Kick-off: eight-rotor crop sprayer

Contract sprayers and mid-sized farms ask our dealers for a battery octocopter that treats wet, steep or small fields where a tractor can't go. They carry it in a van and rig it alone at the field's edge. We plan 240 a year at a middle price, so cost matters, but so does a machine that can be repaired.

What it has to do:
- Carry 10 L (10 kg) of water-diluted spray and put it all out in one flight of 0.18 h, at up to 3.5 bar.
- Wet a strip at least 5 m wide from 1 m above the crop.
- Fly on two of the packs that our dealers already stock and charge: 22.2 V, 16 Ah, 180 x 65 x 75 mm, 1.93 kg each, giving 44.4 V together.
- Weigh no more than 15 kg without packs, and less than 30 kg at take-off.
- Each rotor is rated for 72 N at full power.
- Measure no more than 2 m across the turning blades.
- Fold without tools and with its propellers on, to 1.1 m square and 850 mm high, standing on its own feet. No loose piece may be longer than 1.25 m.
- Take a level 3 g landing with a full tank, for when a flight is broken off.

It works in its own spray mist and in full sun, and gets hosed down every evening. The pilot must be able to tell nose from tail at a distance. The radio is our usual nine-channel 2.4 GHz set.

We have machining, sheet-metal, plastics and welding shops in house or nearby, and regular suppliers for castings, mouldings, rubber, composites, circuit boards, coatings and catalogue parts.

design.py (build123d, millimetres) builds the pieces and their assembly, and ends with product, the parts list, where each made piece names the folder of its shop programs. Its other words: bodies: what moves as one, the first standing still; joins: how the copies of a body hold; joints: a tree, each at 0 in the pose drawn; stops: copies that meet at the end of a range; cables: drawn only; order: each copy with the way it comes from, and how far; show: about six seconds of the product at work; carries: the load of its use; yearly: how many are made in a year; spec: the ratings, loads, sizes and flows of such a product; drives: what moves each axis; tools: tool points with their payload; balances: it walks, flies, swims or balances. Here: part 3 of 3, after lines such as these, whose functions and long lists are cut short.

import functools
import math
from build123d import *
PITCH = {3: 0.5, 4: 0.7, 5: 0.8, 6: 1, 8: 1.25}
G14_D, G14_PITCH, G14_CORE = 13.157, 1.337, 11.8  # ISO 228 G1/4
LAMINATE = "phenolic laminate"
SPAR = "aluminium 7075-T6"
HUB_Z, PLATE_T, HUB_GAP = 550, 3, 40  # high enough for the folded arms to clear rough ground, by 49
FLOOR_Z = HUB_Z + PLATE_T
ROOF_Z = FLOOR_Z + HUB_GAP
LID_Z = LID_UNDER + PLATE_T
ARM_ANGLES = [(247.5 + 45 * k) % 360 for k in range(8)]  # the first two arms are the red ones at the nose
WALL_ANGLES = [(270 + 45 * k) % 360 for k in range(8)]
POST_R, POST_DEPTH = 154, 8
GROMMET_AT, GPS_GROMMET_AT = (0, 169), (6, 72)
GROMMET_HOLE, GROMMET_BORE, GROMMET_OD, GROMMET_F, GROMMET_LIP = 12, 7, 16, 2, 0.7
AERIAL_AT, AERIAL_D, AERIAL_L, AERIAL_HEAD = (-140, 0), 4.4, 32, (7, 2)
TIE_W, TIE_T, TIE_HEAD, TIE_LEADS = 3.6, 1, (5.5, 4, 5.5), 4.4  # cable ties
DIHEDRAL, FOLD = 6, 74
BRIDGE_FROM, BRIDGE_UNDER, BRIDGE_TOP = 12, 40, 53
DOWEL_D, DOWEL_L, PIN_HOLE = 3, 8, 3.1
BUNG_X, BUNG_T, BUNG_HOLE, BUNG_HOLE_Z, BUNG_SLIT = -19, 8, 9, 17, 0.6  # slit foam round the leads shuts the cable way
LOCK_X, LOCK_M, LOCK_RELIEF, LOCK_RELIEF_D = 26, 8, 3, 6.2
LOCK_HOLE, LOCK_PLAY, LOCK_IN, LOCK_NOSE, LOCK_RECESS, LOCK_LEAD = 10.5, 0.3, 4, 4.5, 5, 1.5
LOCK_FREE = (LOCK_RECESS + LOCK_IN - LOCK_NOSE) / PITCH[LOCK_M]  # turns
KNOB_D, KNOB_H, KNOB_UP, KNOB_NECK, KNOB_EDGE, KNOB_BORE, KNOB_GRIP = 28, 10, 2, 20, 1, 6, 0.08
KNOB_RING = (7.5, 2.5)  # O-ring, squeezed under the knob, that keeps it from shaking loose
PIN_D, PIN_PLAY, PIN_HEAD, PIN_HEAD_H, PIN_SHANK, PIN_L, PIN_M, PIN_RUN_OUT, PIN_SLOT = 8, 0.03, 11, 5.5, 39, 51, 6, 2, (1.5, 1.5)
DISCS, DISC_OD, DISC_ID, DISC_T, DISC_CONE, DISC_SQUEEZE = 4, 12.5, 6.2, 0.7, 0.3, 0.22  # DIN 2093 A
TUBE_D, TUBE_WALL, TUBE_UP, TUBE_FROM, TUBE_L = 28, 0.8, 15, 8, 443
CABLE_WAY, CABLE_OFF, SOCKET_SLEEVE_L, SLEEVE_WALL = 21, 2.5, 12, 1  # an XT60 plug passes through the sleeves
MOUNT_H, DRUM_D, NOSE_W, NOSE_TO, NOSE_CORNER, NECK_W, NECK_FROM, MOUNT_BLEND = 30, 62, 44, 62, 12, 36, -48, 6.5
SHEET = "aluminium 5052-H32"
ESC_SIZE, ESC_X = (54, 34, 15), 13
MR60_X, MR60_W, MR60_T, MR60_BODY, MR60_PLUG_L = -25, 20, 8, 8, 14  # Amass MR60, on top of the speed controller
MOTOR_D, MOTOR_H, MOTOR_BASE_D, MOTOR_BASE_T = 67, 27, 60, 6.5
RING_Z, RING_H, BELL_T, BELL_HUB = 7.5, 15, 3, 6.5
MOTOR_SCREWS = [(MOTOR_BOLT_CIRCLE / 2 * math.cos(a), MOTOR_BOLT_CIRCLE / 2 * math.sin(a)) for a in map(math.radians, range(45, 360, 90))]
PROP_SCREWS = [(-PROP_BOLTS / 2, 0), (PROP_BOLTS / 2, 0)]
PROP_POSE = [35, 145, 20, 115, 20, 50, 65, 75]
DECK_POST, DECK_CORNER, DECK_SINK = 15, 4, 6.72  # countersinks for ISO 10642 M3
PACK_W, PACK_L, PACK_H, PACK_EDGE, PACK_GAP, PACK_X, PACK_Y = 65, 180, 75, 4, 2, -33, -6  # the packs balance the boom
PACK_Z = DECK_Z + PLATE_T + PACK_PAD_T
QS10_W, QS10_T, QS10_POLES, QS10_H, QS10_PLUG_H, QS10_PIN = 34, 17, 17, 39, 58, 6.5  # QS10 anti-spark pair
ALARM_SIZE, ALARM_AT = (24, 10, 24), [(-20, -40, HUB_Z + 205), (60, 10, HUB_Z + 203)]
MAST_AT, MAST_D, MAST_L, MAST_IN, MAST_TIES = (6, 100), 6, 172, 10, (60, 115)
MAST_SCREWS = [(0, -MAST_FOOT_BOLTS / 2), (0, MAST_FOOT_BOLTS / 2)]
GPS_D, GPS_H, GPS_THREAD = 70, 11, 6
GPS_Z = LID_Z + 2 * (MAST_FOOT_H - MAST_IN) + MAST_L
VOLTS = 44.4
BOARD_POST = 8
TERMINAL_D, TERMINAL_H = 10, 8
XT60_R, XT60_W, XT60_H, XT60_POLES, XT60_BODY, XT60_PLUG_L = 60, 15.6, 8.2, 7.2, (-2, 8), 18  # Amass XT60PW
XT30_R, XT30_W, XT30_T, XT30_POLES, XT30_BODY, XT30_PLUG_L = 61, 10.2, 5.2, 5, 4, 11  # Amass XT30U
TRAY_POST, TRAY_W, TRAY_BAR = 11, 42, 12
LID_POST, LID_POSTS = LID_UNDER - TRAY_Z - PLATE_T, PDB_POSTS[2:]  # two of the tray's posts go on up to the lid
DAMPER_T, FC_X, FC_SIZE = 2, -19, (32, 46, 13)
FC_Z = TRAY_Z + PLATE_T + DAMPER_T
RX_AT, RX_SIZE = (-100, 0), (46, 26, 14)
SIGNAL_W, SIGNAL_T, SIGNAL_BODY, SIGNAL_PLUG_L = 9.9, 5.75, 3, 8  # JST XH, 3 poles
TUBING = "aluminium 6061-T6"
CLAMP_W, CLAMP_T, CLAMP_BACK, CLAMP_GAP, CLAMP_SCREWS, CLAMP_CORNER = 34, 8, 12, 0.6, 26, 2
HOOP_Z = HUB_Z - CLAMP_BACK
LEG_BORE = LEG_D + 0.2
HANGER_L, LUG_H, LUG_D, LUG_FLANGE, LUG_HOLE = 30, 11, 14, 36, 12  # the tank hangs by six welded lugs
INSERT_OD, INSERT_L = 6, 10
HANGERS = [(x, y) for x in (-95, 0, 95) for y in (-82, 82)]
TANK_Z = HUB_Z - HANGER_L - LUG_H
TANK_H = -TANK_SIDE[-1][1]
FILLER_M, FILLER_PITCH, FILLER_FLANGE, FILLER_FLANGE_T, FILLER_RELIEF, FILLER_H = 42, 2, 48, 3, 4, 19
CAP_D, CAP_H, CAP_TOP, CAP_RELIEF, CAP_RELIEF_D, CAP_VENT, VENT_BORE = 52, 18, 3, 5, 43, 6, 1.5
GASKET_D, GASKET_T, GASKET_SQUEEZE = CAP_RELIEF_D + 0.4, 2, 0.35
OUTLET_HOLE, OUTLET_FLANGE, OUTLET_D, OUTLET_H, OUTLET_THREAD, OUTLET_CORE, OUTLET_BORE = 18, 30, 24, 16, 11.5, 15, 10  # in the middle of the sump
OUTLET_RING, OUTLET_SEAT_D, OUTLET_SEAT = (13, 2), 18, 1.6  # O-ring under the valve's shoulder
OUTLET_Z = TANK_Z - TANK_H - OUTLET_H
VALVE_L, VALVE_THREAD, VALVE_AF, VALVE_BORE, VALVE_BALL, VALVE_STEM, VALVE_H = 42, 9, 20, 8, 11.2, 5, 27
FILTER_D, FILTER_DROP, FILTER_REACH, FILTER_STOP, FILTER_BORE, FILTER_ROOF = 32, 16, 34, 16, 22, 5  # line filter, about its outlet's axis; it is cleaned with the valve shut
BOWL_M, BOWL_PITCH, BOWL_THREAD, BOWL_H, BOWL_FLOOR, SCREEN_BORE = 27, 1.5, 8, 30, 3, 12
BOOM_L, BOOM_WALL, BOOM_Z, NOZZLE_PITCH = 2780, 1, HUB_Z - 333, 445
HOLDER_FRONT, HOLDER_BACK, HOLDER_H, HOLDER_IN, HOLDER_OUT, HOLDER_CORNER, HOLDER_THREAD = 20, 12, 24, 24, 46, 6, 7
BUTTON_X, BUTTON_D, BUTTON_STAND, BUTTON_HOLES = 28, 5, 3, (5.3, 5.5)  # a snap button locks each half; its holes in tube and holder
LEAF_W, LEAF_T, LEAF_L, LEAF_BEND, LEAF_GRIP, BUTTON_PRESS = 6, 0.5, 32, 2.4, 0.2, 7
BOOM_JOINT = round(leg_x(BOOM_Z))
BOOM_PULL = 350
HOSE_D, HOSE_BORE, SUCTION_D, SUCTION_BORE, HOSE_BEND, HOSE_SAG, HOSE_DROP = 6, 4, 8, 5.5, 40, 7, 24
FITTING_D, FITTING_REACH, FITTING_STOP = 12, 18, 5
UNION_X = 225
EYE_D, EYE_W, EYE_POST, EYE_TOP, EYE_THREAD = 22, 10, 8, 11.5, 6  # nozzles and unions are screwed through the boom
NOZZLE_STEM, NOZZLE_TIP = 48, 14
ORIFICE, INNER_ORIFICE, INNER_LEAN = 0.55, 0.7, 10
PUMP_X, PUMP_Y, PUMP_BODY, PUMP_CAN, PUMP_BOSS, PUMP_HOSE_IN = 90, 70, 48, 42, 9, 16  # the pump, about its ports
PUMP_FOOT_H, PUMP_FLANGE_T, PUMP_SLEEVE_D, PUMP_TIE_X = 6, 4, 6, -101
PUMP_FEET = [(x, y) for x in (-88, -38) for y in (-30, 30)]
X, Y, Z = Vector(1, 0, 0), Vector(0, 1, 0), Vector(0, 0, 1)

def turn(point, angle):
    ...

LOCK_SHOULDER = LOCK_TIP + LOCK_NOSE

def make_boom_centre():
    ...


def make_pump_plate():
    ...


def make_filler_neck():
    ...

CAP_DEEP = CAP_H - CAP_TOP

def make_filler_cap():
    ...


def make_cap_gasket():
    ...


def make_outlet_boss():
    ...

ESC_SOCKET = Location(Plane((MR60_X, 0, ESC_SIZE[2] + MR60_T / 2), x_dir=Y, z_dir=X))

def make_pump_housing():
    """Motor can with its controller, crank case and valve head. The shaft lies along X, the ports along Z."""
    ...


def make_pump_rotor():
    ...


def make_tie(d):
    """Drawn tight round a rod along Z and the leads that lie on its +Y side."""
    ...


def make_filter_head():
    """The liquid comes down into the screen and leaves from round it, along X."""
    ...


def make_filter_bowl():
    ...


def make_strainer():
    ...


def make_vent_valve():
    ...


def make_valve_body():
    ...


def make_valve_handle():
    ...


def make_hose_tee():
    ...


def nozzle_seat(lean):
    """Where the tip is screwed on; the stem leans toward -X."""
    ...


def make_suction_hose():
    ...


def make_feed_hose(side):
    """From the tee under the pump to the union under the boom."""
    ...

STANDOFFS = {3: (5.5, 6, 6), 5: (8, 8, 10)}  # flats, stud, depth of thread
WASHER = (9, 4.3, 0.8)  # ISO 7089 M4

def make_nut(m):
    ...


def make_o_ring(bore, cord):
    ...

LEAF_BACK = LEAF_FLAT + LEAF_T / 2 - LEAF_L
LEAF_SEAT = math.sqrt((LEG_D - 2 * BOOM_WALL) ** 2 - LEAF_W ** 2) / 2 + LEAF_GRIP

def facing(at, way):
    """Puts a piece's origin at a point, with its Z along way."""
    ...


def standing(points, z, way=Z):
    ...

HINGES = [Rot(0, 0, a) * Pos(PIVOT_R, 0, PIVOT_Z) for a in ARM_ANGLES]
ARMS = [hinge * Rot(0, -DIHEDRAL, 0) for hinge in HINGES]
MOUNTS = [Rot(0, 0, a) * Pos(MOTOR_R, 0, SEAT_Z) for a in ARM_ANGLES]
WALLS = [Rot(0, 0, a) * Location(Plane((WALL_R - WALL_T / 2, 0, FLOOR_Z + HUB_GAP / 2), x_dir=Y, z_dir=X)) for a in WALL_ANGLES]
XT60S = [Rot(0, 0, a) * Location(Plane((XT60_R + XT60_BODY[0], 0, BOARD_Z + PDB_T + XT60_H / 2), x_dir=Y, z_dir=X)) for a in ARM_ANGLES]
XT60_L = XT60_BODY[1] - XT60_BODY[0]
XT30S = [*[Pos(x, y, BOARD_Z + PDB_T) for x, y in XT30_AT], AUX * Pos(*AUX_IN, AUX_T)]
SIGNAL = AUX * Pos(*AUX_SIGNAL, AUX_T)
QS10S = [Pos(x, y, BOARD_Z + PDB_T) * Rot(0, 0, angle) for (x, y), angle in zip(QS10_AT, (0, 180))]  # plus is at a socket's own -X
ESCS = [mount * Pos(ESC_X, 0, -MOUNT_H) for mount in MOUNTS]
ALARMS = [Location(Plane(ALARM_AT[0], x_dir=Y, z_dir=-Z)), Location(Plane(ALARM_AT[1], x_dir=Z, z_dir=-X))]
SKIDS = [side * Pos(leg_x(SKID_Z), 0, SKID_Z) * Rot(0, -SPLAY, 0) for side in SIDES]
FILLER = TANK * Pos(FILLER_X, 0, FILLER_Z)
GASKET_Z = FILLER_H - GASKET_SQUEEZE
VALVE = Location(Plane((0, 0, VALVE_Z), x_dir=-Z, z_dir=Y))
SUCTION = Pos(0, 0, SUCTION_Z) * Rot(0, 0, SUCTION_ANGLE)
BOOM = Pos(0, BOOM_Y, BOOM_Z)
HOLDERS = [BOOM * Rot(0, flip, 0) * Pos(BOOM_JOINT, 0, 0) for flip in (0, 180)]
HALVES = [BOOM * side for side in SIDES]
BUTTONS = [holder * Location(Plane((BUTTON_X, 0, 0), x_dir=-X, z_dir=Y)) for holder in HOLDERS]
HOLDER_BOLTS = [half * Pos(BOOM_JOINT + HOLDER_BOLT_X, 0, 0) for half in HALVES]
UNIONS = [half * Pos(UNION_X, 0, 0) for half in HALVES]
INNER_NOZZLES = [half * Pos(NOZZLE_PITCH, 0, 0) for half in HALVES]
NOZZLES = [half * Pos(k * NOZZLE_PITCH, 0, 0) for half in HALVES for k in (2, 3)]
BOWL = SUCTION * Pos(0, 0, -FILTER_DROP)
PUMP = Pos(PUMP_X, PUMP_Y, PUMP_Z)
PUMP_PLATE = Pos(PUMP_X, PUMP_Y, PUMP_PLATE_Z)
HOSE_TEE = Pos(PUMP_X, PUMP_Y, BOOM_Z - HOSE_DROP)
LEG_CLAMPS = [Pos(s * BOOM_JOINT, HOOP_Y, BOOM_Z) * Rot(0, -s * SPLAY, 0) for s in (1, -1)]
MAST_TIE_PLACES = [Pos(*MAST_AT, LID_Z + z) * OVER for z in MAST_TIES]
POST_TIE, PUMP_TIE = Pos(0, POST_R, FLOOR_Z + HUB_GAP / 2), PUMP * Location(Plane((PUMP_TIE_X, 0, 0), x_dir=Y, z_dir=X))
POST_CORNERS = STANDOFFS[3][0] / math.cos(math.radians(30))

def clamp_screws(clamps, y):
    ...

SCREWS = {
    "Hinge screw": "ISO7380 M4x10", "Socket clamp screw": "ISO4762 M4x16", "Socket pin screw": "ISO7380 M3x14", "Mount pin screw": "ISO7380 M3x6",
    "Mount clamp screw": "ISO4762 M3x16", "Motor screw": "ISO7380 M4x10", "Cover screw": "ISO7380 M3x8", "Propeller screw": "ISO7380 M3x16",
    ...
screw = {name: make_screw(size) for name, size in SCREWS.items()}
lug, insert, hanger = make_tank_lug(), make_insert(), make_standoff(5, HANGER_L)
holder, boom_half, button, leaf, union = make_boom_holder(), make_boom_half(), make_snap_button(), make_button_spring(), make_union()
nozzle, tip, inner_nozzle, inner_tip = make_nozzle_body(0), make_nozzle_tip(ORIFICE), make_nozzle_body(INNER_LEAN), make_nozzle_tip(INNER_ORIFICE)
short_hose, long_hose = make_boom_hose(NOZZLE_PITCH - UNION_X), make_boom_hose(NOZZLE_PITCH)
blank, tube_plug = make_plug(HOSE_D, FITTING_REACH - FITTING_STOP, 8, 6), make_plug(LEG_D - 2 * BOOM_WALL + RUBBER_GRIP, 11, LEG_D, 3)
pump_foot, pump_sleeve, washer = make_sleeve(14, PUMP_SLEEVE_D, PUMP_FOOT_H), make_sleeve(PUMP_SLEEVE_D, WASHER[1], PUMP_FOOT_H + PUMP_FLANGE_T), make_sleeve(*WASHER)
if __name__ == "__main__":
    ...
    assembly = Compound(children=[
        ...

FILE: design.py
        *[place * insert for place in standing(HANGERS, TANK_Z + LUG_H)],  # Lug insert
        *[place * hanger for place in standing(HANGERS, TANK_Z + LUG_H)],  # Tank hanger
        *[place * screw["Hanger screw"] for place in standing(HANGERS, FLOOR_Z)],  # Hanger screw
        FILLER * make_filler_neck(),  # Filler neck-1
        FILLER * Pos(0, 0, GASKET_Z) * make_cap_gasket(),  # Cap gasket-1
        FILLER * Pos(0, 0, GASKET_Z + GASKET_T - CAP_DEEP) * make_filler_cap(),  # Filler cap-1
        FILLER * Pos(0, 0, GASKET_Z + GASKET_T + CAP_TOP) * make_vent_valve(),  # Vent valve-1
        Pos(0, 0, OUTLET_Z) * make_outlet_boss(),  # Outlet boss-1
        Pos(0, 0, OUTLET_Z + OUTLET_SEAT / 2) * make_o_ring(*OUTLET_RING),  # Outlet ring-1
        VALVE * make_valve_body(),  # Valve body-1
        VALVE * make_valve_handle(),  # Valve handle-1
        SUCTION * make_filter_head(),  # Filter head-1
        BOWL * Pos(0, 0, BOWL_FLOOR - BOWL_H) * make_strainer(),  # Strainer-1
        BOWL * make_filter_bowl(),  # Filter bowl-1
        SUCTION * make_suction_hose(),  # Suction hose-1

        BOOM * Pos(-BOOM_JOINT, 0, 0) * make_boom_centre(),  # Boom centre-1
        *[place * holder for place in HOLDERS],  # Boom holder
        *[place * screw["Holder clamp screw"] for place in clamp_screws(LEG_CLAMPS, -CLAMP_BACK)],  # Holder clamp screw
        *[place * Pos(0, 0, HOLDER_H / 2) * screw["Boom screw"] for place in HOLDER_BOLTS],  # Boom screw
        *[place * facing((0, 0, -HOLDER_H / 2), -Z) * make_nut(4) for place in HOLDER_BOLTS],  # Boom nut
        *[place * button for place in BUTTONS],  # Snap button
        *[place * leaf for place in BUTTONS],  # Button spring
        *[place * boom_half for place in HOLDERS],  # Boom half
        *[half * facing((BOOM_L / 2, 0, 0), X) * tube_plug for half in HALVES],  # Boom plug
        *[place * inner_nozzle for place in INNER_NOZZLES],  # Inner nozzle body
        *[place * nozzle_seat(INNER_LEAN) * inner_tip for place in INNER_NOZZLES],  # Inner nozzle tip
        *[place * nozzle for place in NOZZLES],  # Nozzle body
        *[place * nozzle_seat(0) * tip for place in NOZZLES],  # Nozzle tip
        *[half * Pos(x, 0, EYE_TOP) * screw["Nozzle screw"] for half in HALVES for x in (UNION_X, *[k * NOZZLE_PITCH for k in (1, 2, 3)])],  # Nozzle screw
        *[place * facing((FITTING_REACH, 0, -HOSE_DROP), X) * blank for place in NOZZLES[1::2]],  # Blanking plug
        *[half * Pos(UNION_X, 0, -HOSE_DROP) * short_hose for half in HALVES],  # Inner boom hose
        *[half * Pos(k * NOZZLE_PITCH, 0, -HOSE_DROP) * long_hose for half in HALVES for k in (1, 2)],  # Boom hose
        *[place * union for place in UNIONS],  # Hose union
        HOSE_TEE * make_hose_tee(),  # Hose tee-1
        HOSE_TEE * make_feed_hose(1),  # Right feed hose-1
        HOSE_TEE * make_feed_hose(-1),  # Left feed hose-1
        PUMP_PLATE * make_pump_plate(),  # Pump plate-1
        PUMP * make_pump_housing(),  # Pump housing-1
        PUMP * make_pump_rotor(),  # Pump rotor-1
        *[PUMP_PLATE * at * pump_foot for at in standing(PUMP_FEET, PLATE_T)],  # Pump foot
        *[PUMP_PLATE * at * screw["Pump screw"] for at in standing(PUMP_FEET, 0, -Z)],  # Pump screw
        *[PUMP_PLATE * at * pump_sleeve for at in standing(PUMP_FEET, PLATE_T)],  # Pump foot sleeve
        *[PUMP_PLATE * at * washer for at in standing(PUMP_FEET, PLATE_T + PUMP_FOOT_H + PUMP_FLANGE_T)],  # Pump washer
        *[PUMP_PLATE * at * make_nut(4) for at in standing(PUMP_FEET, PLATE_T + PUMP_FOOT_H + PUMP_FLANGE_T + WASHER[2])],  # Pump nut
        PUMP_TIE * make_tie(PUMP_CAN),  # Pump tie-1
    ])


# ==== The product

def copies(name, *numbers):
    return [f"{name}-{n}" for n in numbers]


def run(name, last, first=1):
    return copies(name, *range(first, last + 1))


def share(name, k, count):
    """The copies that belong to the k-th of several like assemblies."""
    return run(name, count * (k + 1), count * k + 1)


def coloured(name, k):
    """The two front arms have red fittings."""
    return f"Front {name.lower()}-{k + 1}" if k < 2 else f"{name}-{k - 1}"


def propeller_of(k):
    return f"{'Clockwise' if k % 2 else 'Anticlockwise'} propeller-{k // 2 + 1}"


def point(place, *at):
    return [round(v, 3) for v in (place * Pos(*at)).position]


def way(place, *along):
    return [round(v, 6) for v in (place * Pos(Vector(*along).normalized())).position - place.position]


def thread(male, d, start, end, pitch=None):
    return {"male": male, "d": d, "pitch": pitch or PITCH[d], "from": list(start), "to": list(end)}


def made(folder, material, finish, **more):
    return {"folder": folder, "material": material, "finish": finish, **more}


def bought(name, material, finish, grams, **more):
    return {"bought": name, "material": material, "finish": finish, "grams": grams, **more}


def threaded_spacer(length):
    return bought(f"aluminium round spacer M3 x {length}, threaded, outside 6", "aluminium", "plain aluminium", 0.06 * length, threads=[thread(False, 3, (0, 0, 0), (0, 0, length))])


def male_standoff(m, length, grams):
    flats, stud, depth = STANDOFFS[m]
    return bought(f"male-female hexagon standoff M{m} x {length} + {stud}, {flats} across flats, anodised aluminium", "aluminium", BLACK, grams,
                  threads=[thread(True, m, (0, 0, -1.5 * PITCH[m]), (0, 0, -stud)), thread(False, m, (0, 0, length), (0, 0, length - depth))])


def cable_tie(grams):
    return bought(f"black UV-stable nylon cable tie, {TIE_W} wide, cut to length", "PA6", "black plastic", grams, flexible=True)


def nozzle_unit(orifice, lean):
    return f"spray nozzle {orifice} mm, 110 degree cone, stem at {lean} degrees, with 0.15 bar anti-drip valve, screw-on eye for 18 mm boom, 6 mm push-in ports"


def nozzle_body(orifice, lean):
    seat = nozzle_seat(lean)
    return bought(nozzle_unit(orifice, lean), "acetal (POM)", "black plastic", 13, threads=[EYE_INSERT, thread(True, 8, point(seat, 0, 0, 0), point(seat, 0, 0, -6), 1)])


def nozzle_tip(orifice, lean):
    return bought(nozzle_unit(orifice, lean), "stainless steel 303", "#26282a paint", 7, threads=[thread(False, 8, (0, 0, 0), (0, 0, -6.5), 1)])


def hose(d, bore, length):
    return bought(f"polyurethane hose {d} x {bore}, 10 bar, cut to length", "polyurethane", "black plastic", round(length * (d * d - bore * bore) / 1060, 1), tube=d, flexible=True)


WORLD = Location()
ALU, CARBON, RED, BLACK, BRIGHT, YELLOW = "aluminium 6061-T6", "#303236 plastic", "#b3142d anodised aluminium", "#1b1c1f anodised aluminium", "plain aluminium", "#f0c020 plastic"
MOTOR = "brushless outrunner motor 6010, 220 KV, 44.4 V, 1650 W, shaft 8 in two ball bearings"
PUMP_UNIT = "brushless diaphragm pump 44.4 V 60 W, 2.5 L/min, 3.5 bar, IP67, with built-in controller for servo pulses, check valves, 4 bar bypass valve and sleeved rubber feet"
FILTER = "angle line filter G1/4 with its sealing ring to 8 mm push-in port, 0.2 mm mesh, screw-off bowl with O-ring, 10 bar"
SNAP_BUTTON = "tube snap button 5 mm, single, for 18 mm tube, stainless, 12 N"
BALL_VALVE = "mini ball valve G1/4, male to female, T handle, 15 bar"
ALARM = "plug-on low-voltage alarm for a 6S balance lead, 22.2 V, watches each cell"
BLOCK_THREADS = [thread(False, LOCK_M, (LOCK_X, 0, BRIDGE_TOP), (LOCK_X, 0, BRIDGE_UNDER + LOCK_RECESS))]
LOCK_THREADS = [thread(True, LOCK_M, (0, 0, KNOB_UP), (0, 0, LOCK_SHOULDER + LOCK_RELIEF))]
PIN_THREADS = [thread(True, PIN_M, (0, 0, -PIN_L), (0, 0, -PIN_SHANK - PIN_RUN_OUT))]
EYE_INSERT = thread(False, 3, (0, 0, -LEG_BORE / 2), (0, 0, -LEG_BORE / 2 - EYE_THREAD))

pieces = {
    "Bottom plate": made("bottom_plate", LAMINATE, CARBON), "Top plate": made("top_plate", LAMINATE, "#55565c plastic"), "Lid": made("lid", LAMINATE, "#55565c plastic"),
    "Front wall": made("front_wall", LAMINATE, CARBON), "Side wall": made("side_wall", LAMINATE, CARBON),
    "Front hinge block": made("hinge_block", ALU, RED, threads=BLOCK_THREADS), "Hinge block": made("hinge_block", ALU, BLACK, threads=BLOCK_THREADS),
    "Lock screw": made("lock_screw", "stainless steel 303", "stainless steel", threads=LOCK_THREADS),
    "Front lock knob": made("lock_knob", ALU, RED), "Lock knob": made("lock_knob", ALU, BLACK),
    "Front motor mount": made("motor_mount", ALU, RED), "Motor mount": made("motor_mount", ALU, BLACK),
    "Pivot pin": made("pivot_pin", "stainless steel 420", "stainless steel", threads=PIN_THREADS), "Arm socket": made("arm_socket", ALU, BLACK),
    "Arm tube": made("arm_tube", SPAR, BLACK), "Mount cover": made("mount_cover", SHEET, BRIGHT),
    "Propeller cap": made("propeller_cap", SHEET, BRIGHT),
    "Power board": made("power_board", "FR4", "green"), "Regulator board": made("regulator_board", "FR4", "green"),
    "Lid seal": made("lid_seal", "foam", "black foam"), "Socket seal": made("socket_seal", "foam", "black foam"), "Cable bung": made("cable_bung", "foam", "black foam"),  # closed-cell EPDM
    "Controller tray": made("controller_tray", LAMINATE, CARBON), "Damping pad": made("damping_pad", "foam", "grey foam"),
    "Battery deck": made("battery_deck", LAMINATE, CARBON), "Battery pad": made("battery_pad", "rubber EPDM", "black rubber"),
    "Mast foot": made("mast_foot", ALU, BLACK), "Mast": made("mast", SPAR, BLACK), "GPS seat": made("mast_foot", ALU, RED),
    "Leg hoop": made("leg_hoop", TUBING, BRIGHT), "Skid": made("skid", TUBING, BRIGHT), "Skid tee": made("skid_tee", ALU, BLACK),
    "Clamp saddle": made("clamp_saddle", ALU, BLACK), "Clamp cap": made("clamp_cap", ALU, BLACK),
    "Tank": made("tank", "HDPE", "#ecebe4 plastic"), "Outlet boss": made("outlet_boss", "HDPE", "#ecebe4 plastic"),  # a UV-stabilised grade
    "Tank lug": made("tank_lug", "HDPE", "#ecebe4 plastic"),
    "Filler neck": made("filler_neck", "HDPE", "#ecebe4 plastic", threads=[thread(True, FILLER_M, (0, 0, FILLER_H), (0, 0, FILLER_FLANGE_T + FILLER_RELIEF), FILLER_PITCH)]),
    "Filler cap": made("filler_cap", "PP", "black plastic", threads=[thread(False, FILLER_M, (0, 0, 0), (0, 0, CAP_DEEP - CAP_RELIEF), FILLER_PITCH)]),
    "Cap gasket": made("cap_gasket", "rubber EPDM", "black rubber"),
    "Boom centre": made("boom_centre", TUBING, BRIGHT), "Boom half": made("boom_half", TUBING, BRIGHT),
    "Boom holder": made("boom_holder", ALU, BLACK), "Pump plate": made("pump_plate", LAMINATE, CARBON),

    "Motor base": bought(MOTOR, "aluminium", BRIGHT, 38, threads=[thread(False, 4, (x, y, 0), (x, y, MOTOR_BASE_T)) for x, y in MOTOR_SCREWS]),
    "Motor stator": bought(MOTOR, "copper", "copper", 125), "Motor bearing": bought(MOTOR, "steel", "steel", 4), "Motor magnet ring": bought(MOTOR, "steel", BLACK, 52),
    "Motor bell": bought(MOTOR, "aluminium", BRIGHT, 35, threads=[thread(False, 3, (x, y, MOTOR_H), (x, y, MOTOR_H - BELL_HUB)) for x, y in PROP_SCREWS]),
    "Anticlockwise propeller": bought("carbon-fibre propeller 18 x 6.5, CCW", "carbon fibre", "#56595c plastic", 38),
    "Clockwise propeller": bought("carbon-fibre propeller 18 x 6.5, CW", "carbon fibre", "#56595c plastic", 38),

    "Speed controller": bought("brushless speed controller 60 A, 6-14S, potted, with MR60 socket", "aluminium", BLACK, 65),
    "Phase plug": bought("three-pole plug MR60-M, 40 A, on the motor's leads", "PA6", YELLOW, 4),
    "Flight controller": bought("flight controller 5 V 2 W, with gyroscopes, accelerometers, barometer and lamp output", "aluminium", "grey paint", 45),
    "Receiver": bought("radio receiver 2.4 GHz, 9 channels, 5 V", "ABS", "black plastic", 14),
    "Aerial": bought("sleeve dipole antenna 2.4 GHz with coaxial lead", "ABS", "black plastic", 1.5),
    "GPS head": bought("GPS and compass module 5 V", "ABS", "#3a3f42 plastic", 40, threads=[thread(False, 3, (x, y, 0), (x, y, GPS_THREAD)) for x, y in MAST_SCREWS]),
    "Status lamp": {"bought": "LED 5", "finish": "#f2f0dc plastic"},
    "Battery pack": bought("lithium polymer battery pack 6S 22.2 V 16 Ah 15C, 30C in bursts, with 6 AWG leads taped side by side, and balance lead", "lithium polymer", "#202124 plastic", 1930),
    "Battery strap": bought("hook-and-loop battery strap 20 x 350", "nylon webbing", "#2a2a2c fabric", 7, flexible=True),
    "Plug strap": bought("hook-and-loop strap 8 x 210 in two halves, with an eyelet at each end", "nylon webbing", "#2a2a2c fabric", 2, flexible=True),
    "Battery socket QS10": bought("board socket QS10 with sealing rim, 180 A, 380 A in bursts", "PA6", YELLOW, 38),
    "Battery plug QS10": bought("anti-spark plug QS10-S with hood, 180 A, 380 A in bursts", "PA6", YELLOW, 42),
    "Front alarm plug": bought(ALARM, "ABS", "white plastic", 8), "Rear alarm plug": bought(ALARM, "ABS", "#f5a84a plastic", 8),
    "Main fuse": bought("bolt-down fuse MIDI 175 A, 58 V", "copper", "black plastic", 5),
    "Fuse terminal": bought("solder-in screw terminal M5, tinned brass, 180 A", "brass", "tin-plated brass", 4.7, threads=[thread(False, 5, (0, 0, TERMINAL_H), (0, 0, 0))]),
    "Arm socket XT60": bought("board socket XT60PW-F, 45 A", "PA6", YELLOW, 4), "Arm plug XT60": bought("plug XT60H-M, 45 A", "PA6", YELLOW, 4),
    "Socket XT30": bought("board socket XT30UPB-F, 15 A", "PA6", YELLOW, 1), "Plug XT30": bought("plug XT30U-M, 15 A", "PA6", YELLOW, 1),
    "Signal socket": bought("board socket JST XH, 3 poles, 3 A", "PA6", "white plastic", 0.4), "Signal plug": bought("plug JST XH, 3 poles, 3 A", "PA6", "white plastic", 0.3),
    "Socket cable sleeve": bought("rubber cable bush for a 21 mm hole, bore 19, 12 long", "rubber", "black rubber", 1.2),
    "Mount cable sleeve": bought("rubber cable bush for a 21 mm hole, bore 19, 8 long", "rubber", "black rubber", 0.8),
    "Grommet": bought("tapered push-in rubber grommet, 12 mm hole, bore 7, 3 mm panel", "rubber", "black rubber", 1, flexible=True),
    "Mast tie": cable_tie(0.3), "Post tie": cable_tie(0.3), "Pump tie": cable_tie(0.8),

    "Pump housing": bought(PUMP_UNIT, "PA6", "black plastic", 290), "Pump rotor": bought(PUMP_UNIT, "stainless steel 420", "stainless steel", 92), "Pump foot": bought(PUMP_UNIT, "rubber", "black rubber", 1),
    "Pump foot sleeve": bought(PUMP_UNIT, "stainless steel 304", "stainless steel", 1),
    "Vent valve": bought("tank vent and safety valve, opens both ways at 20 mbar, for a 6 mm hole", "rubber EPDM", "black rubber", 0.5),
    "Filter head": bought(FILTER, "PP", "black plastic", 16, threads=[thread(True, G14_D, (0, 0, FILTER_DROP), (0, 0, FILTER_DROP + 7), G14_PITCH),
                                                                      thread(False, BOWL_M, (0, 0, -FILTER_DROP), (0, 0, BOWL_THREAD - FILTER_DROP), BOWL_PITCH)]),
    "Filter bowl": bought(FILTER, "PP", "#ecebe4 plastic", 13, threads=[thread(True, BOWL_M, (0, 0, BOWL_THREAD), (0, 0, 0), BOWL_PITCH)]),
    "Strainer": bought(FILTER, "stainless steel 304", "stainless steel", 4),
    "Valve body": bought(BALL_VALVE, "brass", "nickel", 62, threads=[thread(True, G14_D, (-VALVE_L / 2, 0, 0), (VALVE_THREAD - VALVE_L / 2, 0, 0), G14_PITCH),
                                                                     thread(False, G14_D, (VALVE_L / 2, 0, 0), (VALVE_L / 2 - VALVE_THREAD, 0, 0), G14_PITCH)]),
    "Valve handle": bought(BALL_VALVE, "aluminium", "black paint", 7),
    "Hose tee": bought("push-in tee with plug-in stem, 6 mm tube, 10 bar", "PBT", "black plastic", 6),
    "Hose union": bought("push-in union, 6 mm tube, 10 bar, with screw-on eye for 18 mm boom", "acetal (POM)", "black plastic", 9, threads=[EYE_INSERT]),
    "Blanking plug": bought("blanking plug for 6 mm push-in port", "PBT", "black plastic", 0.6),
    "Nozzle body": nozzle_body(ORIFICE, 0), "Nozzle tip": nozzle_tip(ORIFICE, 0),
    "Inner nozzle body": nozzle_body(INNER_ORIFICE, INNER_LEAN), "Inner nozzle tip": nozzle_tip(INNER_ORIFICE, INNER_LEAN),
    "Suction hose": hose(SUCTION_D, SUCTION_BORE, 140), "Right feed hose": hose(HOSE_D, HOSE_BORE, 175), "Left feed hose": hose(HOSE_D, HOSE_BORE, 320),
    "Inner boom hose": hose(HOSE_D, HOSE_BORE, NOZZLE_PITCH - UNION_X), "Boom hose": hose(HOSE_D, HOSE_BORE, NOZZLE_PITCH),
    "Boom plug": bought("rubber end plug for tube 18 x 1", "rubber", "black rubber", 3),
    "Skid boot": bought("closed-cell foam landing boot for 18 mm tube, 50 x 100", "foam", "black foam", 20),

    **{name: {"bought": size, "finish": "stainless steel"} for name, size in SCREWS.items()},
    **{name: {"bought": f"ISO10511 M{m}", "finish": "stainless steel"} for name, m in (("Pivot nut", PIN_M), ("Mast nut", 3), ("Boom nut", 4), ("Tee nut", 4), ("Pump nut", 4))},
    **{name: {"bought": f"ORING {bore}x{cord}", "material": "rubber EPDM"} for name, (bore, cord) in (("Knob ring", KNOB_RING), ("Outlet ring", OUTLET_RING))},
    "Hinge dowel": {"bought": f"ISO2338 {DOWEL_D}x{DOWEL_L}", "finish": "stainless steel"}, "Pump washer": {"bought": "ISO7089 M4", "finish": "stainless steel"},
    "Lug insert": {"bought": f"INSERT M5x{INSERT_L}"},
    "Pivot bush": bought("flanged solid bronze bush 8 x 10 x 7.5, flange 15 x 1, dry", "bronze", "bronze", 2.6),
    "Pivot spring": bought("disc spring DIN 2093 A, 12.5 x 6.2 x 0.7, 660 N, stainless", "stainless steel 301", "stainless steel", 0.51, flexible=True),
    "Pivot shim": bought("shim ring 7 x 13 x 0.5, stainless, DIN 988", "stainless steel 301", "stainless steel", 0.37),
    "Lid washer": bought("spacer washer 3.2 x 7 x 1", "aluminium", BRIGHT, 0.08),
    "Hub post": bought("hexagon standoff M3 x 40, female-female, 5.5 across flats, anodised aluminium", "aluminium", BLACK, 2.6,
                       threads=[thread(False, 3, (0, 0, 0), (0, 0, POST_DEPTH)), thread(False, 3, (0, 0, HUB_GAP), (0, 0, HUB_GAP - POST_DEPTH))]),
    "Tank hanger": male_standoff(5, HANGER_L, 4.4), "Tray post": male_standoff(3, TRAY_POST, 0.8), "Lid post": male_standoff(3, LID_POST, 1.4),
    "Snap button": bought(SNAP_BUTTON, "stainless steel 303", "stainless steel", 0.7), "Button spring": bought(SNAP_BUTTON, "stainless steel 301", "stainless steel", 1.8, flexible=True),
    "Deck post": threaded_spacer(DECK_POST), "Board post": threaded_spacer(BOARD_POST),
}

bodies, joints, stops, drives, joins, cables, order = {"frame": []}, [], [], [], [], [], []


def put(names, source=None, travel=None, place=WORLD, **more):
    step = {"put": [names] if isinstance(names, str) else names, **more}
    return {**step, "from": way(place, *source), "travel": travel} if source else step


def group(name, *steps):
    return {"group": name, "steps": list(steps)}


def pressed(n):
    """A snap button, pushed into its tube."""
    return {f"Snap button-{n}": [0, -BUTTON_STAND - 2 * BOOM_WALL, 0]}


def via(body, place, at, along):
    return [body, point(place, *at), way(place, *along)]


def lead(d, colour, *through):
    cables.append({"d": d, "finish": f"{colour} plastic", "through": list(through)})


ABOVE, BELOW, OUT, IN, LEFT, RIGHT = (0, 0, 1), (0, 0, -1), (1, 0, 0), (-1, 0, 0), (0, 1, 0), (0, -1, 0)
SPIN = [1 - 2 * (k % 2) for k in range(8)]
PARK = 75  # for folding, each propeller is turned so far from the line of its arm: it clears the ground and passes its neighbours
PARKED = [(a + PARK - pose + 90) % 180 - 90 for a, pose in zip(ARM_ANGLES, PROP_POSE)]
FULL_RPM, PUMP_RPM = 8400, 3000  # at full speed a rotor gives 72 N for 1.6 N m: 2.2 times the loaded weight for all eight

for k, (hinge, arm, seat) in enumerate(zip(HINGES, ARMS, MOUNTS)):
    n = k + 1
    fork, knob_copy, mount_copy = coloured("Hinge block", k), coloured("Lock knob", k), coloured("Motor mount", k)
    fixed, turning = [f"Motor base-{n}", f"Motor stator-{n}", *share("Motor bearing", k, 2)], [f"Motor bell-{n}", f"Motor magnet ring-{n}"]
    bushes = share("Pivot bush", k, 2)
    bodies[f"arm {n}"] = [f"Arm socket-{n}", f"Arm tube-{n}", f"Socket clamp screw-{n}", f"Socket pin screw-{n}", f"Mount pin screw-{n}", mount_copy, f"Mount cover-{n}", f"Speed controller-{n}", f"Phase plug-{n}",
                          f"Socket cable sleeve-{n}", f"Mount cable sleeve-{n}", *bushes, *fixed, *share("Mount clamp screw", k, 2), *share("Cover screw", k, 3), *share("Motor screw", k, 4)]
    bodies[f"rotor {n}"] = [*turning, propeller_of(k), f"Propeller cap-{n}", *share("Propeller screw", k, 2)]
    bodies[f"knob {n}"] = [knob_copy, f"Lock screw-{n}", f"Knob ring-{n}"]
    joints += [
        {"name": f"lock {n}", "type": "screw", "on": "frame", "moves": f"knob {n}", "at": point(hinge, LOCK_X, 0, BRIDGE_TOP), "axis": ABOVE, "pitch": PITCH[LOCK_M], "range": [0, 360 * LOCK_FREE]},
        {"name": f"fold {n}", "type": "hinge", "on": "frame", "moves": f"arm {n}", "at": point(hinge, 0, 0, 0), "axis": way(hinge, *LEFT), "range": [0, FOLD],
         "holds_by": [f"Lock screw-{n}", f"Arm socket-{n}"],  # once it is freed, the pivot's friction holds the arm where it is put
         "after": {f"lock {n}": 360 * LOCK_FREE, f"rotor {n}": PARKED[k], **{f"{word} {side}": value for side, angle in (("right", 22.5), ("left", 157.5)) if ARM_ANGLES[k] == angle
                                                                                for word, value in (("button", BUTTON_PRESS), ("boom", BOOM_PULL))}}},
        {"name": f"rotor {n}", "type": "hinge", "on": f"arm {n}", "moves": f"rotor {n}", "at": point(seat, 0, 0, MOTOR_H / 2), "axis": ABOVE},
    ]
    stops += [{"joint": f"fold {n}", "at": at, "between": [f"Arm socket-{n}", fork]} for at in (0, FOLD)]
    stops.append({"joint": f"lock {n}", "at": 360 * LOCK_FREE, "between": [f"Lock screw-{n}", fork]})
    drives.append({"joint": f"rotor {n}", "by": [f"Motor stator-{n}", f"Motor magnet ring-{n}"], "rated": 1.1, "peak": 1.6, "speed": 6 * FULL_RPM})
    joins += [[f"Lock screw-{n}", knob_copy, "press"], [f"Knob ring-{n}", f"Lock screw-{n}", "press"],
              [f"Arm tube-{n}", f"Arm socket-{n}", "clamp"], [f"Arm tube-{n}", mount_copy, "clamp"], *[[b, f"Arm socket-{n}", "press"] for b in bushes],
              [f"Socket cable sleeve-{n}", f"Arm socket-{n}", "press"], [f"Mount cable sleeve-{n}", mount_copy, "press"],
              [f"Speed controller-{n}", f"Mount cover-{n}", "glue"],  # thermal adhesive
              *[[d, fork, "press"] for d in share("Hinge dowel", k, 2)], [f"Cable bung-{n}", fork, "press"], [f"Arm socket XT60-{n}", "Power board-1", "solder"],
              [f"Arm plug XT60-{n}", f"Arm socket XT60-{n}", "press"], [f"Phase plug-{n}", f"Speed controller-{n}", "press"]]  # a plug is held by its sprung contacts and a bead of silicone
    order += [
        group(f"controller {n}", put(f"Mount cover-{n}"), put(f"Speed controller-{n}", ABOVE, 20), put(f"Phase plug-{n}", OUT, 50, seat)),  # plugged in while the motor's leads hang through the mount
        group(f"power unit {n}", put(mount_copy), put(f"Mount cable sleeve-{n}", IN, 65, arm), put(fixed + turning, ABOVE, 30), put(share("Motor screw", k, 4), BELOW, 45),
              put(f"@controller {n}", BELOW, 30), put(share("Cover screw", k, 3), BELOW, 15)),
        group(f"arm {n}", put(f"Arm tube-{n}"), put(f"@power unit {n}", OUT, 60, arm), put(f"Mount pin screw-{n}", LEFT, 30, arm), put(share("Mount clamp screw", k, 2), LEFT, 30, arm)),
        group(f"socket {n}", put(f"Arm socket-{n}"), put(f"Socket cable sleeve-{n}", IN, 20, arm), put(bushes[0], LEFT, 12, arm), put(bushes[1], RIGHT, 12, arm)),
        group(f"hinge {n}", put(fork), put(share("Hinge dowel", k, 2), BELOW, 15), put(f"Lock screw-{n}", BELOW, 80), put(f"Knob ring-{n}", ABOVE, 20), put(knob_copy, ABOVE, 20),
              put(f"@socket {n}", BELOW, 60), put(f"Pivot pin-{n}", LEFT, 60, hinge),
              *[put(name, RIGHT, 15, hinge) for name in (f"Pivot shim-{n}", *share("Pivot spring", k, DISCS), f"Pivot nut-{n}")]),
    ]

for k, (side, place, half) in enumerate(zip(("right", "left"), HOLDERS, HALVES)):
    n, hoses, screws = k + 1, [f"Inner boom hose-{k + 1}", *share("Boom hose", k, 2)], share("Nozzle screw", k, 4)[1:]
    nozzles, tips = [f"Inner nozzle body-{n}", *share("Nozzle body", k, 2)], [f"Inner nozzle tip-{n}", *share("Nozzle tip", k, 2)]
    bodies[f"boom {side}"] = [f"Boom half-{n}", f"Button spring-{n}", f"Boom plug-{n}", f"Blanking plug-{n}", *nozzles, *tips, *screws, *hoses]
    bodies[f"button {side}"] = [f"Snap button-{n}"]
    joints += [
        {"name": f"boom {side}", "type": "slide", "on": "frame", "moves": f"boom {side}", "at": point(place, 0, 0, 0), "axis": way(place, *OUT), "range": [0, BOOM_PULL], "comes_out": True,
         "after": {f"button {side}": BUTTON_PRESS}, "holds_by": [f"Snap button-{n}", f"Boom holder-{n}"]},  # the union's collar is pressed first, to free the hose
        {"name": f"button {side}", "type": "hinge", "on": f"boom {side}", "moves": f"button {side}", "at": point(BUTTONS[k], LEAF_BACK, 0, LEAF_SEAT), "axis": way(BUTTONS[k], *LEFT),
         "range": [0, BUTTON_PRESS], "flexes": f"Button spring-{n}"},  # the leaf bends along its length and the button goes straight in
    ]
    stops.append({"joint": f"boom {side}", "at": 0, "between": [f"Boom half-{n}", "Boom centre-1"]})
    feed = f"{side.capitalize()} feed hose-1"
    # A hose is held by the toothed collet of its push-in port
    joins += [[f"Button spring-{n}", f"Boom half-{n}", "clamp"], *[[h, b, "press"] for h, b in [*zip(hoses, nozzles), *zip(hoses[1:], nozzles)]],
              [f"Blanking plug-{n}", nozzles[2], "press"], [f"Boom plug-{n}", f"Boom half-{n}", "press"], [feed, "Hose tee-1", "press"], [feed, f"Hose union-{n}", "press"]]
    order.append(group(f"boom {side}", put([f"Button spring-{n}", f"Snap button-{n}"]), put(f"Boom half-{n}", OUT, 75, half, aside=pressed(n)),
                       put([nozzles[0], tips[0]], OUT, 2 * NOZZLE_PITCH + 100, half), put(screws[0], ABOVE, 30), put(hoses[0], IN, 30, half),
                       *[step for j in (1, 2) for step in (put(hoses[j], OUT, 30, half), put([nozzles[j], tips[j]], OUT, (2 - j) * NOZZLE_PITCH + 100, half), put(screws[j], ABOVE, 30))],
                       put([f"Blanking plug-{n}", f"Boom plug-{n}"], OUT, 25, half), put(f"Boom holder-{n}", IN, 130, half, aside=pressed(n))))

bodies.update({"pump rotor": ["Pump rotor-1"], "valve": ["Valve handle-1"], "bowl": ["Filter bowl-1"], "cap": ["Filler cap-1", "Cap gasket-1", "Vent valve-1"]})
joints += [
    {"name": "pump", "type": "hinge", "on": "frame", "moves": "pump rotor", "at": point(PUMP, -60, 0, 0), "axis": OUT},
    {"name": "valve", "type": "hinge", "on": "frame", "moves": "valve", "at": point(VALVE, 0, 0, 0), "axis": RIGHT, "range": [0, 90], "holds_by": ["Valve handle-1", "Valve body-1"]},  # by the friction of its seats
    {"name": "bowl", "type": "screw", "on": "frame", "moves": "bowl", "at": point(BOWL, 0, 0, 0), "axis": BELOW, "pitch": BOWL_PITCH, "range": [0, 360 * 6], "comes_out": True},
    {"name": "cap", "type": "screw", "on": "frame", "moves": "cap", "at": point(FILLER, 0, 0, FILLER_H), "axis": ABOVE, "pitch": FILLER_PITCH, "range": [0, 360 * 7], "comes_out": True},
]
drives.append({"joint": "pump", "by": ["Pump housing-1", "Pump rotor-1"], "rated": 0.07, "peak": 0.15, "speed": 6 * PUMP_RPM})
POWER_BOARD_PARTS, REGULATOR_PARTS = run("Battery socket QS10", 2) + run("Fuse terminal", 2) + run("Socket XT30", 2), ["Socket XT30-3", "Signal socket-1"]
joins += [
    *[[fitting, "Tank-1", "weld"] for fitting in ("Filler neck-1", "Outlet boss-1", *run("Tank lug", 6))],  # spin welds
    *[[f"Lug insert-{n}", f"Tank lug-{n}", "press"] for n in range(1, 7)],  # knurled and melted in
    ["Vent valve-1", "Filler cap-1", "press"], ["Cap gasket-1", "Filler cap-1", "press"],  # the gasket is also caught behind the thread
    ["Suction hose-1", "Filter head-1", "press"], ["Suction hose-1", "Pump housing-1", "press"], ["Hose tee-1", "Pump housing-1", "press"],  # push-in collets
    *[[f"Skid boot-{k + 1}", f"Skid-{k // 2 + 1}", "press"] for k in range(4)],
    ["Status lamp-1", "Front wall-1", "glue"], ["Aerial-1", "Bottom plate-1", "glue"], ["Grommet-1", "Bottom plate-1", "snap"], ["Grommet-2", "Lid-1", "snap"],
    ["Damping pad-1", "Controller tray-1", "glue"], ["Flight controller-1", "Damping pad-1", "glue"], ["Receiver-1", "Bottom plate-1", "glue"],  # double-sided tape
    ["Lid seal-1", "Top plate-1", "glue"], ["Battery pad-1", "Battery deck-1", "glue"],  # double-sided tape
    *[[f"Battery strap-{k + 1}", held, "tie"] for k in range(4) for held in (f"Battery pack-{k // 2 + 1}", "Battery deck-1")],  # closed by hook and loop
    *[["Plug strap-1", f"Battery plug QS10-{n}", "tie"] for n in (1, 2)],  # likewise
    ["Mast tie-1", "Mast-1", "tie"], ["Mast tie-2", "Mast-1", "tie"], ["Post tie-1", f"Hub post-{WALL_ANGLES.index(90) + 1}", "tie"], ["Pump tie-1", "Pump housing-1", "tie"],
    *[[s, "Power board-1", "solder"] for s in POWER_BOARD_PARTS], *[[s, "Regulator board-1", "solder"] for s in REGULATOR_PARTS],
    *[[f"Battery plug QS10-{n}", f"Battery socket QS10-{n}", "press"] for n in (1, 2)], *[[f"Plug XT30-{n}", f"Socket XT30-{n}", "press"] for n in (1, 2, 3)],
    ["Signal plug-1", "Signal socket-1", "press"],  # these plugs are held by their sprung contacts, the battery's also by their strap and the others by a bead of silicone
]

order += [
    *[group(f"skid {k + 1}", put(f"Skid-{k + 1}"),
            *[step for j, end in enumerate((RIGHT, LEFT)) for step in (
                put(f"Skid tee-{2 * k + j + 1}", end, 150, place), put(f"Tee bolt-{4 * k + 2 * j + 1}", OUT, 35, place),
                put(f"Tee nut-{4 * k + 2 * j + 1}", IN, 12, place), put(f"Skid boot-{2 * k + j + 1}", end, 110, place))]) for k, place in enumerate(SKIDS)],
    group("cap", put("Filler cap-1"), put("Cap gasket-1", BELOW, 20), put("Vent valve-1", ABOVE, 15)),
    group("tank", put("Tank-1"), put("Filler neck-1", ABOVE, 15), put("Outlet boss-1", BELOW, 15), put(run("Tank lug", 6), ABOVE, 15), put(run("Lug insert", 6), ABOVE, 15),
          put(run("Tank hanger", 6), ABOVE, 20), put("Outlet ring-1", BELOW, 10), put(["Valve body-1", "Valve handle-1"], BELOW, 20),
          put(["Filter head-1", "Strainer-1", "Filter bowl-1"], BELOW, 15), put("@cap", ABOVE, 25)),
    group("power board", put("Power board-1"), put(run("Arm socket XT60", 8) + POWER_BOARD_PARTS, ABOVE, 15), put("Main fuse-1", ABOVE, 50), put(run("Fuse screw", 2), ABOVE, 50)),
    group("regulator board", put("Regulator board-1"), put(REGULATOR_PARTS, ABOVE, 15)),
    group("front wall", put("Front wall-1"), put("Status lamp-1", LEFT, 15)),
    group("lid", put("Lid-1"), put("Grommet-2", ABOVE, 15), put(run("Deck post", 8), ABOVE, 15), put(run("Deck post screw", 8), BELOW, 15),
          put("Mast foot-1", ABOVE, 15), put(run("Mast screw", 2), ABOVE, 25), put(run("Mast nut", 2), BELOW, 15)),
    group("mast", put("Mast-1"), put("GPS seat-1", ABOVE, 20), put("Mast set screw-2", OUT, 15), put("GPS head-1", ABOVE, 15), put(run("GPS screw", 2), BELOW, 25)),
    group("pump", put("Pump plate-1"), put(run("Clamp saddle", 10, 9), ABOVE, 20), put(run("Saddle screw", 20, 17), BELOW, 15),
          put(["Pump housing-1", "Pump rotor-1", *run("Pump foot", 4), *run("Pump foot sleeve", 4)], ABOVE, 30), put(run("Pump screw", 4), BELOW, 25),
          put(run("Pump washer", 4), ABOVE, 40), put(run("Pump nut", 4), ABOVE, 40), put("Hose tee-1", BELOW, 25)),
    group("boom", put("Boom centre-1"), put("@pump", BELOW, 30), put(run("Clamp cap", 10, 9), ABOVE, 20), put(run("Cap screw", 20, 17), ABOVE, 25),
          *[step for k, (side, half) in enumerate(zip(("Right", "Left"), HALVES)) for step in (
              put(f"{side} feed hose-1", OUT, 20, half), put(f"Hose union-{k + 1}", OUT, 85, half), put(f"Nozzle screw-{4 * k + 1}", ABOVE, 30),
              put(f"@boom {side.lower()}", OUT, 85, half), put(f"Boom screw-{k + 1}", ABOVE, 35), put(f"Boom nut-{k + 1}", BELOW, 12))]),

    put("Bottom plate-1"), put("Grommet-1", ABOVE, 15), put(run("Hub post", 8) + run("Board post", 8), ABOVE, 15), put(run("Post screw", 8) + run("Board post screw", 8), BELOW, 15),
    put(run("Clamp saddle", 8), BELOW, 20), put(run("Saddle screw", 16), ABOVE, 45),
    put("@power board", ABOVE, 50), put(run("Tray post", 4), ABOVE, 45),
    *[step for k in range(8) for step in (put(f"@hinge {k + 1}", ABOVE, 60), put(share("Hinge screw", k, 4), BELOW, 15))],
    put(run("Leg hoop", 2), BELOW, 30), put(run("Clamp cap", 8), BELOW, 20), put(run("Cap screw", 16), BELOW, 25),
    *[step for k, place in enumerate(SKIDS) for step in (put(f"@skid {k + 1}", BELOW, 50, place), put(copies("Tee bolt", 4 * k + 2, 4 * k + 4), LEFT, 35, place),
                                                         put(copies("Tee nut", 4 * k + 2, 4 * k + 4), RIGHT, 12, place))],
    put("@front wall", ABOVE, 55), put(run("Side wall", 7), ABOVE, 55), put("Top plate-1", ABOVE, 90), put(run("Hinge screw", 64, 33), ABOVE, 35),
    # The rest is fitted, and changed, with the hub closed: an arm comes out of its socket with its leads and plug, and all else is reached through the opening in the top plate.
    *[step for k, (hinge, arm) in enumerate(zip(HINGES, ARMS)) for step in (
        put(f"@arm {k + 1}", OUT, 60, arm), put(f"Socket pin screw-{k + 1}", BELOW, 20, arm), put(f"Socket clamp screw-{k + 1}", LEFT, 30, arm),
        put(f"Arm plug XT60-{k + 1}", OUT, 10, hinge), put(f"Cable bung-{k + 1}", IN, 45, hinge))],
    put("@tank", path=[[0, 0, -100], [550, 0, 0]]), put(run("Hanger screw", 6), ABOVE, 55),
    put("@regulator board", (0, 0.1, 1), 55), put(run("Regulator screw", 4), ABOVE, 45), put(run("Plug XT30", 3) + ["Signal plug-1", "Receiver-1", "Aerial-1"], ABOVE, 45),
    put("Post tie-1", in_place="tied"),
    put("Controller tray-1", ABOVE, 50), put(run("Tray screw", 2) + run("Lid post", 2), ABOVE, 30), put("Damping pad-1", ABOVE, 30), put("Flight controller-1", ABOVE, 30),
    put(["Lid seal-1", "Socket seal-1"], ABOVE, 40), put(run("Lid washer", 8), ABOVE, 35), put("@lid", ABOVE, 60), put(run("Lid screw", 8) + run("Lid post screw", 2), ABOVE, 35),
    put("Battery deck-1", ABOVE, 40), put(run("Deck screw", 6), ABOVE, 20), put("Battery pad-1", ABOVE, 20),
    put("@mast", ABOVE, 40), put("Mast set screw-1", OUT, 15), put(run("Mast tie", 2), in_place="tied"),
    put(run("Clamp cap", 12, 11), LEFT, 20), put(run("Clamp cap", 14, 13), RIGHT, 20), put("@boom", LEFT, 200), put(run("Holder clamp screw", 4), RIGHT, 35),
    put("Suction hose-1", in_place="threaded"),  # bent by hand and pushed into both ports
    put("Pump tie-1", in_place="tied"),
    put("Battery pack-1", RIGHT, 200), put("Battery pack-2", LEFT, 200), put(run("Battery strap", 4), in_place="tied"), put(run("Battery plug QS10", 2), ABOVE, 30),
    put("Plug strap-1", in_place="tied"), put(run("Plug strap screw", 2), ABOVE, 20),  # from then on it is opened and closed by its hook and loop
    put(["Front alarm plug-1", "Rear alarm plug-1"], RIGHT, 20),
    put([propeller_of(k) for k in range(8)], ABOVE, 20), put(run("Propeller cap", 8), ABOVE, 15), put(run("Propeller screw", 16), ABOVE, 25),
]

# Supply rails
#   44.4 V: 49 A in hover when empty, 98 A when full, 300 A in bursts of a second or two. Two 6S 16 Ah packs, each by 6 AWG leads and a 180 A QS10 pair on the power board.
#     The inner poles, the front pack's plus and the rear pack's minus, feed the board's planes; the 175 A main fuse joins the outer poles.
#     Each arm: XT60 pair, two 12 AWG leads, 60 A speed controller, MR60 pair and three 14 AWG phase leads to the stator; 37 A at full thrust.
#     Pump, 1.4 A at its peak: a 5 A fuse of its own on the power board, XT30 lead through the grommet.
#     Regulator board: a 3 A fuse of its own on the power board, XT30 lead.
#   5 V, 1 A: two converters on the regulator board, each behind a 1 A fuse and a diode, so that either alone feeds the flight controller, which feeds GPS head, receiver and status lamp.
# Signals: flight controller to each speed controller and to the pump's controller (servo pulses); GPS head, receiver and the divided battery voltage to the flight controller.
# Protection: an alarm on each balance lead watches the cells, and the flight controller lands on low voltage. Nothing but the fuse cuts the supply in flight.
# Stop: the radio disarms the speed controllers; pulling either battery plug, once their strap is open, breaks the series circuit. There are no brakes, encoders or fans.
FC = Pos(FC_X, 0, FC_Z + FC_SIZE[2] / 2)
FC_SIDE, FC_END = FC_SIZE[0] / 2, FC_SIZE[1] / 2
ESC_LEADS = ESC_SIZE[2] - MOUNT_H - 4
LOOP = (-63, 30, 20)  # of the leads behind a hinge: it pays out the 23 mm that the fold takes
PHASE_LOOP = (41.5, -3.5, 9.7)  # centre and radius; the leads are long enough to lower the cover and reach their plug
for k, (hinge, arm, seat, esc_place, plug, angle) in enumerate(zip(HINGES, ARMS, MOUNTS, ESCS, XT60S, ARM_ANGLES)):
    body, aside = f"arm {k + 1}", 1 if angle % 90 < 45 else -1

    def through_arm(y, up):
        """Round the loop in the hub, then through the bung and along the tube to the speed controller."""
        return [via("frame", hinge, (LOOP[0], aside * LOOP[1] + y, LOOP[2] + up), OUT), *[via("frame", hinge, (x, y, BUNG_HOLE_Z + up), OUT) for x in (BUNG_X - 1, BUNG_X + BUNG_T)],
                via(body, arm, (TUBE_FROM, y, TUBE_UP + CABLE_OFF + up), OUT), *[via(body, arm, (x, y, TUBE_UP - CABLE_OFF + up), OUT) for x in (TUBE_L - 40, TUBE_FROM + TUBE_L + 4)],
                via(body, seat, (ESC_X - ESC_SIZE[0] / 2, y, ESC_LEADS), (1, 0, -0.5))]

    for colour, y in (("red", 1), ("black", -1)):
        lead(4.2, colour, via("frame", plug, (y * XT60_POLES / 2, 0, XT60_L + XT60_PLUG_L), ABOVE), *through_arm(y * 2.1, -0.5))
    x, y = turn((1, 0), angle)
    sy = math.copysign(1, y)
    if x > abs(y):  # between the battery socket and the lid's post
        start = [via("frame", FC, (9, sy * FC_END, 0), (1, sy * 1.2, 0)), *[via("frame", FC, (reach, sy * 28, 0), OUT) for reach in (24, 62)]]
    else:
        start = [via("frame", FC, (-FC_SIDE, sy * 18, 0), (-1, sy * 0.45, 0)) if -x > abs(y) else via("frame", FC, (math.copysign(6, x), sy * FC_END, 0), (0, sy, 0))]
    lead(2, "white", *start, via("frame", Rot(0, 0, angle), (XT60_R + 26, 0, FC.position.Z), OUT), *through_arm(0, 2.4))
    for y in (-4.5, 0, 4.5):
        x, z, r = PHASE_LOOP
        lead(3.2, "black", via(body, esc_place * ESC_SOCKET, (y, 0, MR60_BODY + MR60_PLUG_L), ABOVE), via(body, seat, (x, y, z - r), OUT), via(body, seat, (x + r, y, z), ABOVE),
             via(body, seat, (x, y, z + r), IN), via(body, seat, (MOTOR_BASE_D / 2 - 0.5, y, 2.5), (-1, 0, -0.4)))

PLUG_TOP = QS10_H + QS10_PLUG_H
PACK_SIDE, PACK_TOP, PACK_EXIT, PAIR_PITCH = PACK_X + PACK_W / 2, PACK_Z + PACK_H, 56, 9.5
# Plus and minus of a pack run side by side as far as the plug, so that their fields cancel at the compass. The high loop lies in front, away from the mast
HIGH_LOOP = [((PACK_SIDE, PACK_Y - PACK_EXIT, PACK_TOP - 8), OUT), ((48, -62, PACK_TOP + 4), (1, -0.2, 0.3)), ((82, -96, PACK_TOP + 22), (0, -1, 0.3)),
             ((48, -130, PACK_TOP + 36), IN), ((14, -92, PACK_TOP + 34), LEFT)]
LOW_LOOP = [((PACK_SIDE, PACK_Y + PACK_EXIT, PACK_TOP - 22), OUT), ((50, 48, PACK_TOP - 46), (1, -0.1, -0.8)), ((96, 38, PACK_TOP - 68), (1, -0.2, 0)),
            ((132, 24, PACK_TOP - 32), (0, -0.2, 1)), ((96, 6, PACK_TOP + 4), (-1, -0.3, 0.2))]
for place, loop, mate, beside in zip(QS10S, (HIGH_LOOP, LOW_LOOP), ("black", "red"), (-Z, Y)):
    for colour, pole in (("red", -1), ("black", 1)):
        shift = Pos(beside * (PAIR_PITCH if colour == mate else 0))
        lead(8, colour, *[via("frame", shift, at, along) for at, along in loop], via("frame", place, (pole * QS10_POLES / 2, 0, PLUG_TOP), BELOW))
for place, (x, y), colour in zip(ALARMS, ((-26, -44), (-54, 14)), ("red", "black")):
    lead(3.5, colour, via("frame", WORLD, (x, y, PACK_Z + PACK_H), ABOVE), via("frame", place, (0, 0, ALARM_SIZE[2]), BELOW))


def to_pump(x, out):
    """Down a post, through the grommet and along the pump's can; x and out are the lead's place in the ties."""
    on_post, on_pump = (POST_CORNERS + TIE_LEADS) / 2 + out, (PUMP_CAN + TIE_LEADS) / 2 + out
    return [via("frame", POST_TIE, (x + 8, -6, 16 + out), LEFT), via("frame", POST_TIE, (x, on_post, TIE_W), BELOW), via("frame", POST_TIE, (x, on_post, -TIE_W), BELOW),
            via("frame", WORLD, (x, GROMMET_AT[1] + out, FLOOR_Z), BELOW), via("frame", WORLD, (x, GROMMET_AT[1] + out, HOOP_Z - 20), BELOW),
            via("frame", PUMP, (-55 + 2 * x, 60 + x + 2 * out, 90 - x), (0.1, -0.5, -1)), via("frame", PUMP_TIE, (x, on_pump, 12), BELOW), via("frame", PUMP_TIE, (x, on_pump, -8), BELOW),
            via("frame", PUMP, (-116.5 - out, 3 * x, 15), BELOW), via("frame", PUMP, (-108, 5 * x, 7 - out), OUT)]


XT30_TOP = XT30_BODY + XT30_PLUG_L
for colour, x in (("red", -XT30_POLES / 2), ("black", XT30_POLES / 2)):
    lead(2, colour, via("frame", XT30S[0], (x, 0, XT30_TOP), ABOVE), via("frame", WORLD, (x, XT30_R + 14, ROOF_Z - 3), LEFT), *to_pump(0.4 * x, 0))
    lead(2, colour, via("frame", XT30S[1], (x, 0, XT30_TOP), ABOVE), via("frame", WORLD, (x - 5, -XT30_R - 18, ROOF_Z - 1), (-0.3, -1, 0)), via("frame", XT30S[2], (x, 0, XT30_TOP), BELOW))
lead(1.5, "white", via("frame", FC, (0, FC_END, 0), LEFT), via("frame", FC, (8, 90, 2), (0.3, 1, 0)), *to_pump(0, 1.4))
lead(3, "grey", via("frame", SIGNAL, (0, 0, SIGNAL_BODY + SIGNAL_PLUG_L), ABOVE), via("frame", FC, (29, -82, 3), LEFT), via("frame", FC, (20, -48, -3), (-1, 1, 0)), via("frame", FC, (11, -FC_END, -3), LEFT))
for colour, y in (("white", -1.4), ("red", 0), ("black", 1.4)):
    lead(1.3, colour, via("frame", WORLD, (RX_AT[0] + RX_SIZE[0] / 2, y, FLOOR_Z + 9), OUT), via("frame", FC, (-48, y, -12), (1, 0, 1.5)), via("frame", FC, (-FC_SIDE, y, 0), OUT))
lead(1.5, "grey", via("frame", WORLD, (RX_AT[0] - RX_SIZE[0] / 2, 0, FLOOR_Z + 10), IN), via("frame", WORLD, (*AERIAL_AT, FLOOR_Z + AERIAL_HEAD[1]), BELOW))
lead(2, "grey", via("frame", FC, (0, -FC_END, 0), RIGHT), via("frame", FC, (8, -POST_R, -6), RIGHT), via("frame", WALLS[0], (0, 0, -5), ABOVE))
lead(3, "black", via("frame", WORLD, (MAST_AT[0], MAST_AT[1] - 20, GPS_Z), BELOW),
     *[via("frame", tie, (0, (MAST_D + TIE_LEADS) / 2, z), BELOW) for tie, z in zip(MAST_TIE_PLACES[::-1], (TIE_W, -TIE_W))],
     via("frame", WORLD, (*GPS_GROMMET_AT, LID_Z + GROMMET_F), BELOW), via("frame", WORLD, (*GPS_GROMMET_AT, ROOF_Z), BELOW),
     via("frame", FC, (40, 72, -6), OUT), via("frame", FC, (53, 59, -4), RIGHT), via("frame", FC, (40, 46, -4), IN),  # slack for lifting the lid
     via("frame", FC, (11, FC_END, -4), RIGHT))


def all_arms(word, values):
    return {f"{word} {k + 1}": value for k, value in enumerate(values)}


def both_sides(word, value):
    return {f"{word} {side}": value for side in ("right", "left")}


def rotors_at(turns):
    return all_arms("rotor", [start + hand * 360 * turns for start, hand in zip(PARKED, SPIN)])


product = {
    "name": "Eight-rotor crop sprayer",
    "yearly": 240,
    "pieces": pieces, "bodies": bodies, "joins": joins, "joints": joints, "stops": stops, "drives": drives, "cables": cables, "order": order,
    "balances": True,
    "tools": [{"on": "Tank-1", "at": [0, 0, TANK_Z - TANK_H / 2], "payload_kg": 10}],
    "carries": [{"on": ["Tank-1"], "newtons": 100}],
    "show": [
        {"move": {**all_arms("lock", [360 * LOCK_FREE] * 8), **both_sides("button", BUTTON_PRESS), **rotors_at(0)}, "seconds": 0.4},
        {"move": both_sides("boom", BOOM_PULL), "seconds": 0.3},
        {"move": all_arms("fold", [FOLD] * 8), "seconds": 1},
        {"move": all_arms("fold", [0] * 8), "seconds": 1},
        {"move": both_sides("boom", 0), "seconds": 0.3},
        {"move": {**all_arms("lock", [0] * 8), **both_sides("button", 0)}, "seconds": 0.4},
        {"light": True, "seconds": 0.3},
        {"move": rotors_at(2), "seconds": 1},
        {"move": {**rotors_at(10), "pump": 1800}, "seconds": 2, "steady": True},
    ],
    "spec": {
        "grams": 15000,
        "size": [BOOM_L + 6, None, None], "volts": VOLTS, "watts": 3000, "run_hours": 0.18,
        "loads": [{"on": "Motor mount-1", "newtons": 72, "way": ABOVE, "at": point(MOUNTS[2], 0, 0, 0)},
                  {"in": "Tank-1", "bar": 0.05}],  # the tank is vented: its own head in a hard landing
        "flows": [{"of": "water", "bar": 3.5, "in": [0, 0, OUTLET_Z + OUTLET_THREAD], "out": point(NOZZLES[0], 0, 0, -NOZZLE_STEM - 8), "open": {"valve": 0}, "shut": {"valve": 90}, "bore": 3}],
    },
}
